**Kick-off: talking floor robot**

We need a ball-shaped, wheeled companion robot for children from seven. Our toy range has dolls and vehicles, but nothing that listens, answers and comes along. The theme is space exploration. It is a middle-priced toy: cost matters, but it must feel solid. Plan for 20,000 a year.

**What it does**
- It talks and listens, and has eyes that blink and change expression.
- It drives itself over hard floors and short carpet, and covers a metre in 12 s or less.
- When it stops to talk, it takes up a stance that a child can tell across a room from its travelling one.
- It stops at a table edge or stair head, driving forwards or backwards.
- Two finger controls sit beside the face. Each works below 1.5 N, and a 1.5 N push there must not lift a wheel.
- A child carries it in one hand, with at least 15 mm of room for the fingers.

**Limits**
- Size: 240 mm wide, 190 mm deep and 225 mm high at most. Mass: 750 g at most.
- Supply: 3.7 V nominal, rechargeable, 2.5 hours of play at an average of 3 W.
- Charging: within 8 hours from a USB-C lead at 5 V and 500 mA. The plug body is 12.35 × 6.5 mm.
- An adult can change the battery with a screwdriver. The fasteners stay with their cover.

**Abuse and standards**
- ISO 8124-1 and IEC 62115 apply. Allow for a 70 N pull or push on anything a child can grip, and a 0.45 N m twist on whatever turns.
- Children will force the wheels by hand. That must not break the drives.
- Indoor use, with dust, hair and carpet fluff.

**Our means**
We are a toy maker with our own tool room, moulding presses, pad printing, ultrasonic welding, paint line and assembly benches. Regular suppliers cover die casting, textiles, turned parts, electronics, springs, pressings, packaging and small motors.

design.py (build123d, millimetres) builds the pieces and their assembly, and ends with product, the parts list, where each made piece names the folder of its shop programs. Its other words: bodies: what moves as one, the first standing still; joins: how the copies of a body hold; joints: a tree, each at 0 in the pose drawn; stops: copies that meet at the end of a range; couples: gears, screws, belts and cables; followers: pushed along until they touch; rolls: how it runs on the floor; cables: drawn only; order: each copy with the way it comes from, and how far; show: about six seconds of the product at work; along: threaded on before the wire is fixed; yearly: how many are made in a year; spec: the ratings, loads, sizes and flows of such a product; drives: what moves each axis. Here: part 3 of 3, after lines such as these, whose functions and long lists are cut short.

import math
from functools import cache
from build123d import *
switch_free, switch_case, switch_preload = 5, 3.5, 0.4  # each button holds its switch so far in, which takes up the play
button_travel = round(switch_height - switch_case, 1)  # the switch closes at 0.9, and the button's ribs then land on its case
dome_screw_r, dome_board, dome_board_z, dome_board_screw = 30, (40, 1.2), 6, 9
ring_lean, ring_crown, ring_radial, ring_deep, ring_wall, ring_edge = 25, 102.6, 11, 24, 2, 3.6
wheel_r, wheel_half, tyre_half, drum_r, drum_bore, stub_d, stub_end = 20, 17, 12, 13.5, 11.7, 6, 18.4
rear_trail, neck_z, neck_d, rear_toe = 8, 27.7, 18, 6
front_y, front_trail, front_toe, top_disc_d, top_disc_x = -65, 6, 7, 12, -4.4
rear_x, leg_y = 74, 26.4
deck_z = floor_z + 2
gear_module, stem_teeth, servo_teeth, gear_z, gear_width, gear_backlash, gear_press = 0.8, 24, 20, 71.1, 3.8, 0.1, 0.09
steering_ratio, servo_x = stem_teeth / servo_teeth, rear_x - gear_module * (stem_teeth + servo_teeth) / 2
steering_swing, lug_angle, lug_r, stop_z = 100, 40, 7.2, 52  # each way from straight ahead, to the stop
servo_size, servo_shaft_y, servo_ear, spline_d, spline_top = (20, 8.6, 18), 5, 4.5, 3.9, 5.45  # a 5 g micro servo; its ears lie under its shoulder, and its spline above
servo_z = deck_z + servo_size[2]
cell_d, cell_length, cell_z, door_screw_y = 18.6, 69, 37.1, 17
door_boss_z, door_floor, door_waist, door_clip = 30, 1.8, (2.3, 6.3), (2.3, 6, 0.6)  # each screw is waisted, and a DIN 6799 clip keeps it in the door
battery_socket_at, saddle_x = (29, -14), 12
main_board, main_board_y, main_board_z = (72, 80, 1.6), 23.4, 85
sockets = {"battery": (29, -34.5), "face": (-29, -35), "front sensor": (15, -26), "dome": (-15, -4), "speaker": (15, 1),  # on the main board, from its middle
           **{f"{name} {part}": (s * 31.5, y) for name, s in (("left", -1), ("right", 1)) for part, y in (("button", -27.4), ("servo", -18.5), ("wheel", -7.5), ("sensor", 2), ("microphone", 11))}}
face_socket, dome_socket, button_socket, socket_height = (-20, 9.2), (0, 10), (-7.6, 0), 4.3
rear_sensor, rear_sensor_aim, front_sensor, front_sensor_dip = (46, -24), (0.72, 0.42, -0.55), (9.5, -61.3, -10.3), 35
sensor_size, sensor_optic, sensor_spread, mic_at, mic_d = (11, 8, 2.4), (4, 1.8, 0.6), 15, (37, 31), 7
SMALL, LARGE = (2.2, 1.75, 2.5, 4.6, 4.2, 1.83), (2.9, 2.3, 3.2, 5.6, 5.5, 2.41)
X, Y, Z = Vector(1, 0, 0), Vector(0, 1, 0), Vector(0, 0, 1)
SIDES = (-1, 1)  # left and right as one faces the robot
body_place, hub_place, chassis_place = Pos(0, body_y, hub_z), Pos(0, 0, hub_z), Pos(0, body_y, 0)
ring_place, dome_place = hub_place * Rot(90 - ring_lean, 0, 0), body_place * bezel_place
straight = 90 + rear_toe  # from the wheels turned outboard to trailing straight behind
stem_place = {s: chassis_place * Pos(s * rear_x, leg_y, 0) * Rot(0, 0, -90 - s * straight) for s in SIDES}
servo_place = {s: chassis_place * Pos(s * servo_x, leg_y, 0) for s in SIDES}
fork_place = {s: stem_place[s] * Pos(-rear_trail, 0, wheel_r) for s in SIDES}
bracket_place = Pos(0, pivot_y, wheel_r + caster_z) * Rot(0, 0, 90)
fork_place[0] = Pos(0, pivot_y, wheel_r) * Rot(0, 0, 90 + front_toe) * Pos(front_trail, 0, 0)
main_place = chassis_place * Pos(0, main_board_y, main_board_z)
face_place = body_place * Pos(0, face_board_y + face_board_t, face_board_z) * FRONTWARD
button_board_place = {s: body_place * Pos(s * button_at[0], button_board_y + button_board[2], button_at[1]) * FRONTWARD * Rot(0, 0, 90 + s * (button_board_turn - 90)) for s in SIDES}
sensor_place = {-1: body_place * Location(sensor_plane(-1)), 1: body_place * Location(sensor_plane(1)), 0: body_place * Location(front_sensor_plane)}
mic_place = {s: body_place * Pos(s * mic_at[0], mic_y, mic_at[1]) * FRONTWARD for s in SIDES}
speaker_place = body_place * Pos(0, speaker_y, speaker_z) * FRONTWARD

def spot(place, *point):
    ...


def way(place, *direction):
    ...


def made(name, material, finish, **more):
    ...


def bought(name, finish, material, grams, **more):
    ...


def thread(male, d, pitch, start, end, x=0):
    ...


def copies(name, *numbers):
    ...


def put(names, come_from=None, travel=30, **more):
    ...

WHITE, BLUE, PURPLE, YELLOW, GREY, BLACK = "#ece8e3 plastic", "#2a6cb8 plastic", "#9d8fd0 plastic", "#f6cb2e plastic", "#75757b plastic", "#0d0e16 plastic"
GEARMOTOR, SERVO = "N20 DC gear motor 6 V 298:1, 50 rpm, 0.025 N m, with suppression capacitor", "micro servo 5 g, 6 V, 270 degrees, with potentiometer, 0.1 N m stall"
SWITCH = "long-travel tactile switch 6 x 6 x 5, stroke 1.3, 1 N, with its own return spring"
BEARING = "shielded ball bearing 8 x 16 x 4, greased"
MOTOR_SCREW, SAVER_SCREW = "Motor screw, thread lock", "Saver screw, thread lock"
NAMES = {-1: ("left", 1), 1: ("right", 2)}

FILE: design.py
UP, DOWN, FORE, AFT = (0, 0, 1), (0, 0, -1), (0, -1, 0), (0, 1, 0)

pieces = {
    **made("Rear shell", "ABS", WHITE), **made("Front shell", "ABS", WHITE), **made("Face window", "PC", "#101020 clear plastic"), **made("Face mask", "PC", BLACK),
    **made("Light guide", "PC", "#6fb0ff plastic"), **made("Chin", "ABS", PURPLE), **made("Left button", "ABS", YELLOW), **made("Right button", "ABS", YELLOW),
    **made("Dome bezel", "ABS", PURPLE), **made("Dome", "PC", "#b0a6d8 plastic"), **made("Front ring half", "ABS", BLUE), **made("Rear ring half", "ABS", BLUE),
    **made("Trunnion", "PA6", GREY), **made("Inner collar", "ABS", WHITE), **made("Hub washer", "foam", "black foam"), **made("Outer collar", "ABS", WHITE),
    **made("Hub cap", "ABS", "#5478c0 plastic"), **made("Chassis", "PC-ABS", BLUE), **made("Battery door", "PC-ABS", BLUE), **made("Cell pad", "foam", "black foam"),
    **made("Speaker gasket", "foam", "black foam"), **made("Speaker clamp", "ABS", BLACK), **made("Left leg cover", "ABS", WHITE), **made("Right leg cover", "ABS", WHITE),
    **made("Servo gear", "PA6", GREY), **made("Saver hub", "acetal (POM)", WHITE), **made("Saver spring", "stainless steel 304", "steel"),
    **made("Stem gear", "acetal (POM)", WHITE), **made("Steering stem", "acetal (POM)", PURPLE),
    **made("Motor fork half", "ABS", WHITE), **made("Bearing fork half", "ABS", WHITE), **made("Motor sleeve", "acetal (POM)", BLACK),
    **made("Clutch ring", "acetal (POM)", WHITE), **made("Clutch hub", "acetal (POM)", WHITE),
    **made("Wheel bush", "PA6", GREY), **made("Wheel drum", "PA6", GREY), **made("Wheel disc", "PA6", GREY), **made("Tyre", "TPE", GREY),
    **made("Left caster half", "ABS", WHITE), **made("Right caster half", "ABS", WHITE), **made("Caster crown", "ABS", WHITE), **made("Top disc", "ABS", PURPLE), **made("Axle cap", "ABS", PURPLE),
    **made("Caster bracket", "steel C45", "blackened steel"), **made("Caster stem", "cold-heading steel C10C", "zinc steel", set=True),
    **made("Main board", "FR4", "green plastic"), **made("Face board", "FR4", "green plastic"), **made("Button board", "FR4", "green plastic"), **made("Dome board", "FR4", "green plastic"),
    "Tactile switch": bought(SWITCH, BLACK, "PA6", 0.2), "Switch plunger": bought(SWITCH, BLACK, "PA6", 0.05),
    "Battery": bought("lithium-ion 18650 pack 3.7 V 2.5 Ah, with protection, thermistor and 3-pin plug", "#3aa0d8 plastic", "steel", 48),
    "Battery socket": bought("keyed 3-pin panel socket with latching ears, 3 A, with lead", WHITE, "PA6", 1),
    "Speaker": bought("speaker 40 mm, 4 ohm 3 W", "blackened steel", "steel", 14),
    "Microphone": bought("PDM microphone in a silicone boot, 3.3 V, with lead", "black rubber", "silicone", 0.3),
    "Edge sensor": bought("infrared distance sensor module, time of flight, 300 mm, pulse output, 3.3 V, with lead", BLACK, "PC", 0.5),
    "Steering servo": bought(SERVO, "#23407a plastic", "ABS", 5), "Servo spline": bought(SERVO, "brass", "brass", 0.3, threads=[thread(False, 2, 0.4, spline_top, spline_top - 5)]),
    "Gearmotor": bought(GEARMOTOR, "zinc steel", "steel", 9.4, threads=[thread(False, 1.6, 0.35, 0, -2.2, x) for x in (-4.5, 4.5)]),
    "Motor shaft": bought(GEARMOTOR, "steel", "steel", 0.6),
    "Encoder sensor": bought("Hall latch encoder sensor on its carrier, 3.3 V", BLACK, "PA6", 0.1), "Encoder magnet": bought("bonded ferrite encoder ring 23 x 19.6 x 3, 12 poles", BLACK, "ferrite", 1.5),
    "Bearing inner ring": bought(BEARING, "steel", "steel", 1.4), "Bearing outer ring": bought(BEARING, "steel", "steel", 1.8), "Caster spacer": bought("bearing spacer 8 x 10 x 1.5", "zinc steel", "steel", 0.3),
    "Axle rivet": bought("tubular rivet 2.5 x 0.3 x 42, head 4", "zinc steel", "steel", 0.7, set=True),
    "Door screw": bought("captive pan head screw M3 x 10, waisted to 2.3", "zinc steel", "steel", 0.8, threads=[thread(True, 3, 0.5, -door_waist[1], -10)]),
    "Hub screw": bought("washer-head tapping screw for plastics 2.9 x 9.5, washer 7", "zinc steel", "steel", 0.9, threads=[thread(True, LARGE[0], -1.1, 0, -9.5)]),
    SAVER_SCREW: bought("washer-head screw M2 x 12, washer 8", "zinc steel", "steel", 0.7, threads=[thread(True, 2, 0.4, 0, -12)]),
    "Door insert": {"bought": "INSERT M3x4"}, "Door clip": {"bought": "DIN6799 2.3"}, "Stem clip": {"bought": "DIN6799 6"}, MOTOR_SCREW: {"bought": "ISO7045 M1.6x3"},
    **{f"{name} screw": {"bought": "TAPPING 2.9x9.5"} for name in ("Shell", "Bracket")}, "Chassis screw": {"bought": "TAPPING 2.9x25"}, "Ring screw": {"bought": "TAPPING 2.2x9.5"},
    **{f"{name} screw": {"bought": "TAPPING 2.2x6.5"} for name in ("Caster", "Cover", "Fork", "Main board", "Face board", "Button board", "Dome board", "Dome", "Mask", "Speaker")},
}

bodies = {"frame": ["Rear shell-1"], "front fork": ["Left caster half-1", "Right caster half-1", "Caster screw-1", "Axle rivet-1", "Bearing outer ring-1", *copies("Axle cap", 5, 6)], "front wheel": ["Wheel drum-3", "Tyre-3", "Wheel disc-1"]}
joints = [{"name": "front swivel", "type": "hinge", "on": "frame", "moves": "front fork", "at": spot(bracket_place, 0, 0, 0), "axis": UP},
          {"name": "front wheel", "type": "hinge", "on": "front fork", "moves": "front wheel", "at": spot(fork_place[0], 0, 0, 0), "axis": way(fork_place[0], 0, -1, 0)}]
# ABS is glued to ABS with solvent cement
joins = [["Face window-1", "Front shell-1", "glue"], ["Chin-1", "Front shell-1", "glue"], ["Left caster half-1", "Right caster half-1", "glue"], ["Top disc-1", "Caster crown-1", "glue"],
         ["Caster crown-1", "Caster bracket-1", "glue"], ["Axle cap-5", "Right caster half-1", "glue"], ["Axle cap-6", "Left caster half-1", "glue"],
         ["Caster stem-1", "Caster bracket-1", "stake"], ["Axle rivet-1", "Left caster half-1", "stake"],
         ["Wheel disc-1", "Wheel drum-3", "snap"], ["Edge sensor-3", "Face mask-1", "glue"], ["Cell pad-1", "Chassis-1", "glue"],
         ["Battery socket-1", "Chassis-1", "snap"], *([f"Door clip-{n}", f"Door screw-{n}", "snap"] for n in (1, 2)),
         *([insert, "Chassis-1", "press"] for insert in copies("Door insert", 1, 2))]  # knurled, and set in with heat
stops, couples, followers, drives, order, steering_steps = [], [], [], [], [], []

for s, (name, n) in NAMES.items():
    pair, button, swing = (2 * n - 1, 2 * n), f"{name.capitalize()} button-1", [s * straight + end * steering_swing for end in SIDES]
    bodies |= {f"{name} fork": [f"{piece}-{n}" for piece in ("Steering stem", "Stem gear", "Stem clip", "Motor fork half", "Bearing fork half", "Motor sleeve", "Gearmotor", "Encoder sensor")]
               + [*copies("Axle cap", *pair), *copies("Fork screw", *pair), *copies(MOTOR_SCREW, *pair)],
               f"{name} wheel": [f"{piece}-{n}" for piece in ("Wheel drum", "Tyre", "Wheel bush", "Encoder magnet", "Clutch ring", "Clutch hub", "Motor shaft")],
               f"{name} servo": [f"{piece}-{n}" for piece in ("Servo gear", "Saver hub", "Saver spring", SAVER_SCREW, "Servo spline")], f"{name} button": [button], f"{name} switch": [f"Switch plunger-{n}"]}
    joints += [{"name": f"{name} steering", "type": "hinge", "on": "frame", "moves": f"{name} fork", "at": spot(stem_place[s], 0, 0, stop_z), "axis": UP, "range": swing},
               {"name": f"{name} wheel", "type": "hinge", "on": f"{name} fork", "moves": f"{name} wheel", "at": spot(fork_place[s], 0, 0, 0), "axis": way(fork_place[s], 0, 1, 0)},
               {"name": f"{name} servo", "type": "hinge", "on": "frame", "moves": f"{name} servo", "at": spot(servo_place[s], 0, 0, gear_z), "axis": UP},
               {"name": f"{name} button", "type": "slide", "on": "frame", "moves": f"{name} button", "at": spot(button_board_place[s], 0, 0, 8), "axis": AFT, "range": [0, button_travel]},
               {"name": f"{name} switch", "type": "slide", "on": "frame", "moves": f"{name} switch", "at": spot(button_board_place[s], 0, 0, 3), "axis": AFT, "range": [-switch_preload, button_travel],
                "holds_by": [f"Switch plunger-{n}", f"Tactile switch-{n}"]}]
    followers += [{"joint": f"{name} switch", "between": [f"Switch plunger-{n}", button], "toward": -1}]
    stops += [{"joint": f"{name} button", "at": 0, "between": [button, "Front shell-1"]}, {"joint": f"{name} button", "at": button_travel, "between": [button, f"Tactile switch-{n}"]}]
    stops += [{"joint": f"{name} steering", "at": end, "between": [f"Steering stem-{n}", "Chassis-1"]} for end in swing]
    couples += [{"follows": f"{name} servo", "drive": f"{name} steering", "ratio": -steering_ratio, "between": [f"Servo gear-{n}", f"Stem gear-{n}"]}]
    drives += [{"joint": f"{name} steering", "by": [f"Steering servo-{n}", f"Servo spline-{n}"], "rated": 0.035, "peak": 0.09, "speed": 330},  # the peak is where the saver slips
               {"joint": f"{name} wheel", "by": [f"Gearmotor-{n}", f"Motor shaft-{n}"], "rated": 0.025, "peak": 0.09, "speed": 300}]  # the peak is where the clutch slips
    joins += [[f"{a}-{n}", f"{b}-{n}", how] for a, b, how in (("Tactile switch", "Button board", "solder"), ("Wheel drum", "Wheel bush", "snap"), ("Encoder sensor", "Gearmotor", "glue"),
              ("Encoder magnet", "Wheel bush", "glue"), ("Hub washer", "Inner collar", "glue"), ("Stem gear", "Steering stem", "press"), ("Motor fork half", "Bearing fork half", "glue"),
              ("Hub cap", "Outer collar", "glue"))]  # by a ring of adhesive tape, renewed after the cap is prised off
    joins += [[f"Axle cap-{pair[0]}", f"Motor fork half-{n}", "glue"], [f"Axle cap-{pair[1]}", f"Bearing fork half-{n}", "glue"],
              [f"Edge sensor-{n}", "Rear shell-1", "glue"], [f"Microphone-{n}", "Rear shell-1", "press"]]  # its silicone boot is squeezed 0.4 in its cup
    motor_side, stub_side = way(fork_place[s], 0, -1, 0), way(fork_place[s], 0, 1, 0)
    order += [
        {"group": f"{name} bush", "steps": [put(f"Wheel bush-{n}"), put(f"Encoder magnet-{n}", stub_side, 10)]},
        {"group": f"{name} motor", "steps": [put([f"Gearmotor-{n}", f"Motor shaft-{n}"]), put(f"Encoder sensor-{n}", UP, 10), put(f"Motor sleeve-{n}", stub_side, 40), put(copies(MOTOR_SCREW, *pair), stub_side, 12),
                                             put(f"@{name} bush", motor_side, 20), put(f"Clutch hub-{n}", stub_side, 15), put(f"Clutch ring-{n}", stub_side, 15)]},
        {"group": f"{name} drum", "steps": [put(f"Wheel drum-{n}"), put(f"Tyre-{n}", motor_side)]},
        {"group": f"{name} wheel", "steps": [put(f"@{name} motor"), put(f"@{name} drum", stub_side, 40)]},
        {"group": f"{name} fork", "steps": [put(f"Motor fork half-{n}"), put(f"@{name} wheel", stub_side, 40), put(f"Steering stem-{n}", stub_side), put(f"Bearing fork half-{n}", stub_side),
                                            put(copies("Fork screw", *pair), motor_side), put(f"Axle cap-{pair[0]}", motor_side, 10), put(f"Axle cap-{pair[1]}", stub_side, 10)]},
        {"group": f"{name} collar", "steps": [put(f"Inner collar-{n}"), put(f"Hub washer-{n}", (s, 0, 0), 10)]},
        {"group": f"{name} switch", "steps": [put(f"Button board-{n}"), put([f"Tactile switch-{n}", f"Switch plunger-{n}"], FORE, 10)]}]
    steering_steps += [put(f"@{name} fork", DOWN, 45), put([f"Steering servo-{n}", f"Servo spline-{n}"], UP), put(f"Stem gear-{n}", UP, 15), put(f"Stem clip-{n}", motor_side, 15),
                       *(put(f"{piece}-{n}", UP, 20) for piece in ("Saver hub", "Servo gear", "Saver spring", SAVER_SCREW)), put(f"{name.capitalize()} leg cover-1", UP, 20), put(copies("Cover screw", *pair), UP, 20)]

dome_up, dome_down, ring_back, ring_down = (way(place, *direction) for place, direction in ((dome_place, UP), (dome_place, DOWN), (ring_place, DOWN), (ring_place, FORE)))
caster_left, caster_right = way(fork_place[0], 0, 1, 0), way(fork_place[0], 0, -1, 0)
# The face's leads are plugged in once the chassis is in the front shell, whose top and back are then open.
# The dome's and the rear shell's leads have service loops, and are plugged in while the rear shell stands 70 off.
order += [
    {"group": "chassis", "steps": [put("Chassis-1"), put(copies("Door insert", 1, 2), DOWN, 15), put("Cell pad-1", DOWN), *steering_steps,
                                   put("Battery socket-1", DOWN), put("Main board-1", UP, 10), put(copies("Main board screw", 1, 2, 3, 4), UP, 12)]},
    {"group": "dome", "steps": [put("Dome bezel-1"), put("Dome board-1", dome_up, 10), put(copies("Dome board screw", 1, 2), dome_up, 12), put("Dome-1", dome_up, 20), put(copies("Dome screw", 1, 2, 3), dome_down, 20)]},
    {"group": "back", "steps": [put("Rear shell-1"), put("Speaker gasket-1", FORE, 70), put("Speaker-1", FORE, 70), put("Speaker clamp-1", FORE, 70), put(copies("Speaker screw", 1, 2), FORE, 70),
                                put(copies("Microphone", 1, 2), FORE, 60), *(put(f"Edge sensor-{n}", way(sensor_place[s], *DOWN), 40) for s, (_, n) in NAMES.items()), put("@dome", FORE, 70)]},
    {"group": "eyes", "steps": [put("Face mask-1"), put("Light guide-1", AFT), put("Edge sensor-3", AFT), put("Face board-1", AFT, 20), put(copies("Face board screw", 1, 2), AFT, 20)]},
    {"group": "front wheel", "steps": [put("Wheel drum-3"), put("Tyre-3", caster_right), put("Wheel disc-1", caster_right, 15)]},
    {"group": "bracket", "steps": [put("Caster stem-1"), put(["Bearing inner ring-1", "Bearing outer ring-1"], UP, 15), put("Caster spacer-1", UP, 15), put("Caster bracket-1", UP, 15)]},
    {"group": "crown", "steps": [put("Caster crown-1"), put("Top disc-1", UP, 10)]},
    {"group": "caster", "steps": [put("Left caster half-1"), put("@bracket", caster_right, 40), put("@front wheel", caster_right, 50), put("Right caster half-1", caster_right, 50), put("Caster screw-1", caster_right),
                                  put("Axle rivet-1", caster_right, 50), put("Axle cap-5", caster_right, 10), put("Axle cap-6", caster_left, 10), put("@crown", UP, 10)]},
    {"group": "ring", "steps": [put("Front ring half-1"), put("Rear ring half-1", ring_back, 25), put(copies("Ring screw", *range(1, 7)), ring_back)]},
    {"group": "door", "steps": [put("Battery door-1"), put(copies("Door screw", 1, 2), DOWN, 20), *(put(f"Door clip-{n}", path=[[0, -s * 6, 0], [0, 0, 15]]) for s, (_, n) in NAMES.items())]},
    put("Front shell-1"), put("Face window-1", AFT, 70), put("Chin-1", AFT, 70), put(["Left button-1", "Right button-1"], AFT, 70), put("@eyes", AFT, 70), put(copies("Mask screw", 1, 2, 3, 4), AFT, 60),
    put(["@left switch", "@right switch"], AFT, 50), put(copies("Button board screw", 1, 2, 3, 4), AFT, 50), put(copies("Trunnion", 1, 2), AFT),
    put("@chassis", AFT, 90), put(copies("Chassis screw", 1, 2), AFT, 70), put("@back", AFT, 70), put(copies("Shell screw", 1, 2, 3, 4), AFT, 70),
    *(put(f"@{name} collar", (s, 0, 0), 20) for s, (name, _) in NAMES.items()), put("@ring", FORE, 130),
    *(put(f"{piece}-{n}", (s, 0, 0), 45) for piece in ("Outer collar", "Hub screw", "Hub cap") for s, (_, n) in NAMES.items()),
    put("@caster", ring_down, 30), put(copies("Bracket screw", 1, 2), ring_down, 20), put("Battery-1", DOWN, 35), put("@door", DOWN, 20)]


def via(place, point, direction, body="frame"):
    return body, Vector(spot(place, *point)), Vector(way(place, *direction)).normalized()


def twin(d, stations, last, first=None):
    """A red and a black core side by side; last and first are where the two pins lie from the end stations."""
    apart, before, pairs = (last[1] - last[0]).normalized(), stations[-1][2], []
    for _, _, heading in stations[::-1]:
        apart, before = apart - (before + heading) * (apart.dot(heading) / (1 + before.dot(heading))), heading
        pairs.insert(0, [apart * side * (d + 0.05) / 2 for side in SIDES])
    pairs = [first or pairs[0], *pairs[1:-1], last]
    return [{"d": d, "finish": f"{colour} rubber", "through": [[body, [round(v, 2) for v in at + pair[k]], [round(v, 3) for v in heading]] for (body, at, heading), pair in zip(stations, pairs)]}
            for k, colour in enumerate(("red", "black"))]


lead_pins = {"battery": (-2.5, 0), "face": (3, -3), "front sensor": (1, -1), "dome": (-1.5, 1.5), "speaker": (-0.62, 0.62),  # of the red and the black core, along the socket from its middle
             "button": (-0.5, 0.5), "servo": (0, 1.25), "wheel": (-2.5, -1.5), "sensor": (-1, 1), "microphone": (-2, 1)}


def lead(d, socket, *stations, first=None):
    """A lead that ends in its plug on the main board."""
    top = main_board[2] + (7 if socket == "battery" else socket_height)
    side, _, part = socket.partition(" ")
    row, pins = ({"left": Y, "right": -Y}[side], lead_pins[part]) if side in ("left", "right") else (X, lead_pins[socket])
    return twin(d, [*stations, via(main_place, (*sockets[socket], top), DOWN)], [row * pin for pin in pins], first)


# Rails, all on the main board
#   VBAT 3.7 V, 3 A: the pack, through its protection, the battery socket and a resettable fuse. USB-C 5 V charges it at 0.45 A under the pack's thermistor.
#   VSYS 3.7 V, 3 A: VBAT behind the slide switch's MOSFET. It feeds the two converters, the speaker amplifier, the eyes and the dome lights.
#   6 V, 1.5 A: step-up converter, for the wheel motors (0.36 A each, stalled) and the servos (0.35 A each, stalled).
#   3.3 V, 0.6 A: regulator, for the controller, the tilt sensor, the encoders, the microphones and the edge sensors.
# Each wheel motor hangs on one bridge of the TB6612 and its encoder on a controller pin, by the wheel lead; each servo on a PWM pin, by the servo lead.
# Buttons, edge sensors and microphones go to controller pins, the eyes to its SPI port and the speaker to the I2S amplifier, each by a lead of its name.
# Each kind of lead has a plug of its own size or series, so that none enters a socket of another kind.
# The tilt sensor stops both bridges at 8 degrees, so that the wheels can't drive on under the body when it meets something; it balances at 24.
# A wheel lead is threaded through its stem before its plug is put on, and is tacked inside the hood, clear of the tyre.
world, socket_x = Pos(0, 0, 0), battery_socket_at[0]
cables = [
    *twin(1.5, [via(chassis_place, (socket_x, -7.6, cell_z - 5.3), FORE), via(chassis_place, (*battery_socket_at, cell_z + 1.1), UP), via(chassis_place, (*battery_socket_at, deck_z - 8), UP)], [X * -0.8, X * 0.8]),
    *lead(1.5, "battery", via(chassis_place, (*battery_socket_at, deck_z + 6), UP), via(world, (socket_x, -14, 80), UP), via(world, (socket_x, -14, 93.6), UP), via(world, (socket_x, -7.5, 100), AFT)),
    *lead(1, "face", via(face_place, (*face_socket, -socket_height), DOWN), via(world, (-25, -19, 111), (-0.3, 1, -0.2)), first=[X * pin for pin in lead_pins["face"]]),
    *lead(0.8, "front sensor", via(sensor_place[0], (0, -3, -sensor_size[2]), (0, -0.8, -0.6)), via(world, (front_sensor[0], -38, 83.6), AFT), via(world, (11, -22, 92), (0, 1, 0.8)), via(world, (14, -3, 100), AFT)),
    *lead(0.8, "dome", via(dome_place, (*dome_socket, dome_board_z - socket_height), DOWN), via(world, (-3, 12, 132), (-0.3, -1, -0.5)), via(world, (-10, -6, 119), DOWN), via(world, (-15, 16, 106), AFT),
          first=[X * pin for pin in lead_pins["dome"]]),
    *lead(0.9, "speaker", via(speaker_place, (10, 10.4, 4.4), UP), via(world, (10, 16, 126), FORE), via(world, (12, 5, 116), DOWN), via(world, (15, 22, 105), AFT))]
for s, (name, n) in NAMES.items():
    in_fork = [((0, -18.5, 0), UP), ((0, -17.3, 8.5), (0, 0.2, 1)), ((2, -14.5, 15.3), (0.5, 0.7, 0.8)), ((7.2, -6, 19.9), (0.3, 1, 0.1)), ((rear_trail, 0, 26), UP)]
    in_leg = [((0, 0, 74.5), UP), ((-s * 4, 1.6, 78.7), (-s, 0.5, 0)), ((-s * 17, 7, 78), (-s, 0, 0)), ((-s * 28, 6.5, 78.2), (-s, -0.1, 0.1))]
    cables += [
        *lead(0.9, f"{name} wheel", *(via(fork_place[s], *station, f"{name} fork") for station in in_fork), *(via(chassis_place * Pos(s * rear_x, leg_y, 0), *station) for station in in_leg),
              via(world, (s * 40.5, 37, 86), (0, -0.6, 1)), via(world, (s * 36.5, 27.5, 97), (-s, -0.5, 0))),
        *lead(0.9, f"{name} servo", via(servo_place[s], (-s * servo_size[1] / 2, -11, servo_z - 2), (-s, 0, 0)), via(world, (s * 42, 22, 76), UP), via(world, (s * 41.5, 19, 91), UP), via(world, (s * 36.5, 16.4, 97.5), (-s, -0.3, 0))),
        *lead(0.8, f"{name} button", via(button_board_place[s], (*button_socket, -socket_height), DOWN), via(world, (s * 44, -6, 86), (0, 0.4, 1)), via(world, (s * 37, 2, 98), (-s, 0.9, 0)),
              first=[Vector(way(button_board_place[s], 0, pin, 0)) for pin in lead_pins["button"]]),
        *lead(0.8, f"{name} sensor", via(sensor_place[s], (0, 0, -sensor_size[2]), (0, -0.6, -0.8)), via(world, (s * 42, 52, 88), (s * 0.3, -0.5, 1)), via(world, (s * 48, 30, 108), FORE),
              via(world, (s * 43, 12, 108), (-s, 0, -0.1)), via(world, (s * 34, 26, 104), (-s * 0.3, 1, 0))),
        *lead(0.8, f"{name} microphone", via(mic_place[s], (0, 0, 4), UP), via(world, (s * 36, 16, 131), FORE), via(world, (s * 33, 6, 122), DOWN), via(world, (s * 31.5, 30, 112), (0, 1, -0.15)))]


def run(distance):
    """The robot so far forward, with both driven wheels turned to match."""
    return {"roll": distance, **{f"{name} wheel": round(math.degrees(distance / wheel_r)) for name, _ in NAMES.values()}}


def steer(angle):
    """Both rear wheels set off straight ahead by the same angle."""
    return {"left steering": angle - straight, "right steering": angle + straight}


product = {
    "name": "Cosmorin space scout, wheeled companion robot toy",
    "yearly": 20000,
    "pieces": pieces, "bodies": bodies, "joins": joins, "joints": joints, "stops": stops, "couples": couples, "followers": followers, "drives": drives, "cables": cables, "order": order,
    "rolls": {"along": FORE, "wheels": [["front wheel", "Tyre-3"]]},
    "show": [{"move": {"left button": button_travel}, "seconds": 0.2}, {"move": {"left button": 0}, "light": True, "seconds": 0.3},
             # The wheels roll while they steer, so that the forks swing in and out without scrubbing; the caster only follows
             {"move": steer(0) | run(30), "seconds": 0.8}, {"move": run(130) | {"front swivel": -front_toe}, "seconds": 1, "steady": True},
             {"move": steer(20) | run(160), "seconds": 0.4, "steady": True}, {"move": steer(-20) | run(200), "seconds": 0.5, "steady": True}, {"move": steer(0) | run(230), "seconds": 0.4, "steady": True},
             {"move": run(300), "seconds": 0.8, "steady": True}, {"move": {"left steering": 0, "right steering": 0} | run(280), "seconds": 0.8},
             {"move": {"right button": button_travel}, "seconds": 0.2}, {"move": {"right button": 0}, "seconds": 0.2}],
    "spec": {"grams": 650, "volts": 3.7, "watts": 3, "run_hours": 2.5,
             "loads": [{"on": "Front ring half-1", "newtons": 70, "way": UP, "at": spot(ring_place, 0, ring_crown, ring_deep / 4)}, {"on": "Dome-1", "newtons": 70, "way": DOWN},
                       {"on": "Caster stem-1", "newtons": 70, "way": DOWN}, {"on": "Tyre-3", "newtons": 70, "way": (1, 0, 0)}, {"on": "Tyre-2", "newtons": 70, "way": AFT}, {"on": "Tyre-1", "newtons": 70, "way": DOWN},
                       # The twist is borne by the stem's lug at its stops. Between them the saver slips at 0.09 N m, and the gears bear no more
                       *({"joint": f"{name} steering", "newton_metres": 0.45} for name, _ in NAMES.values())]},
}
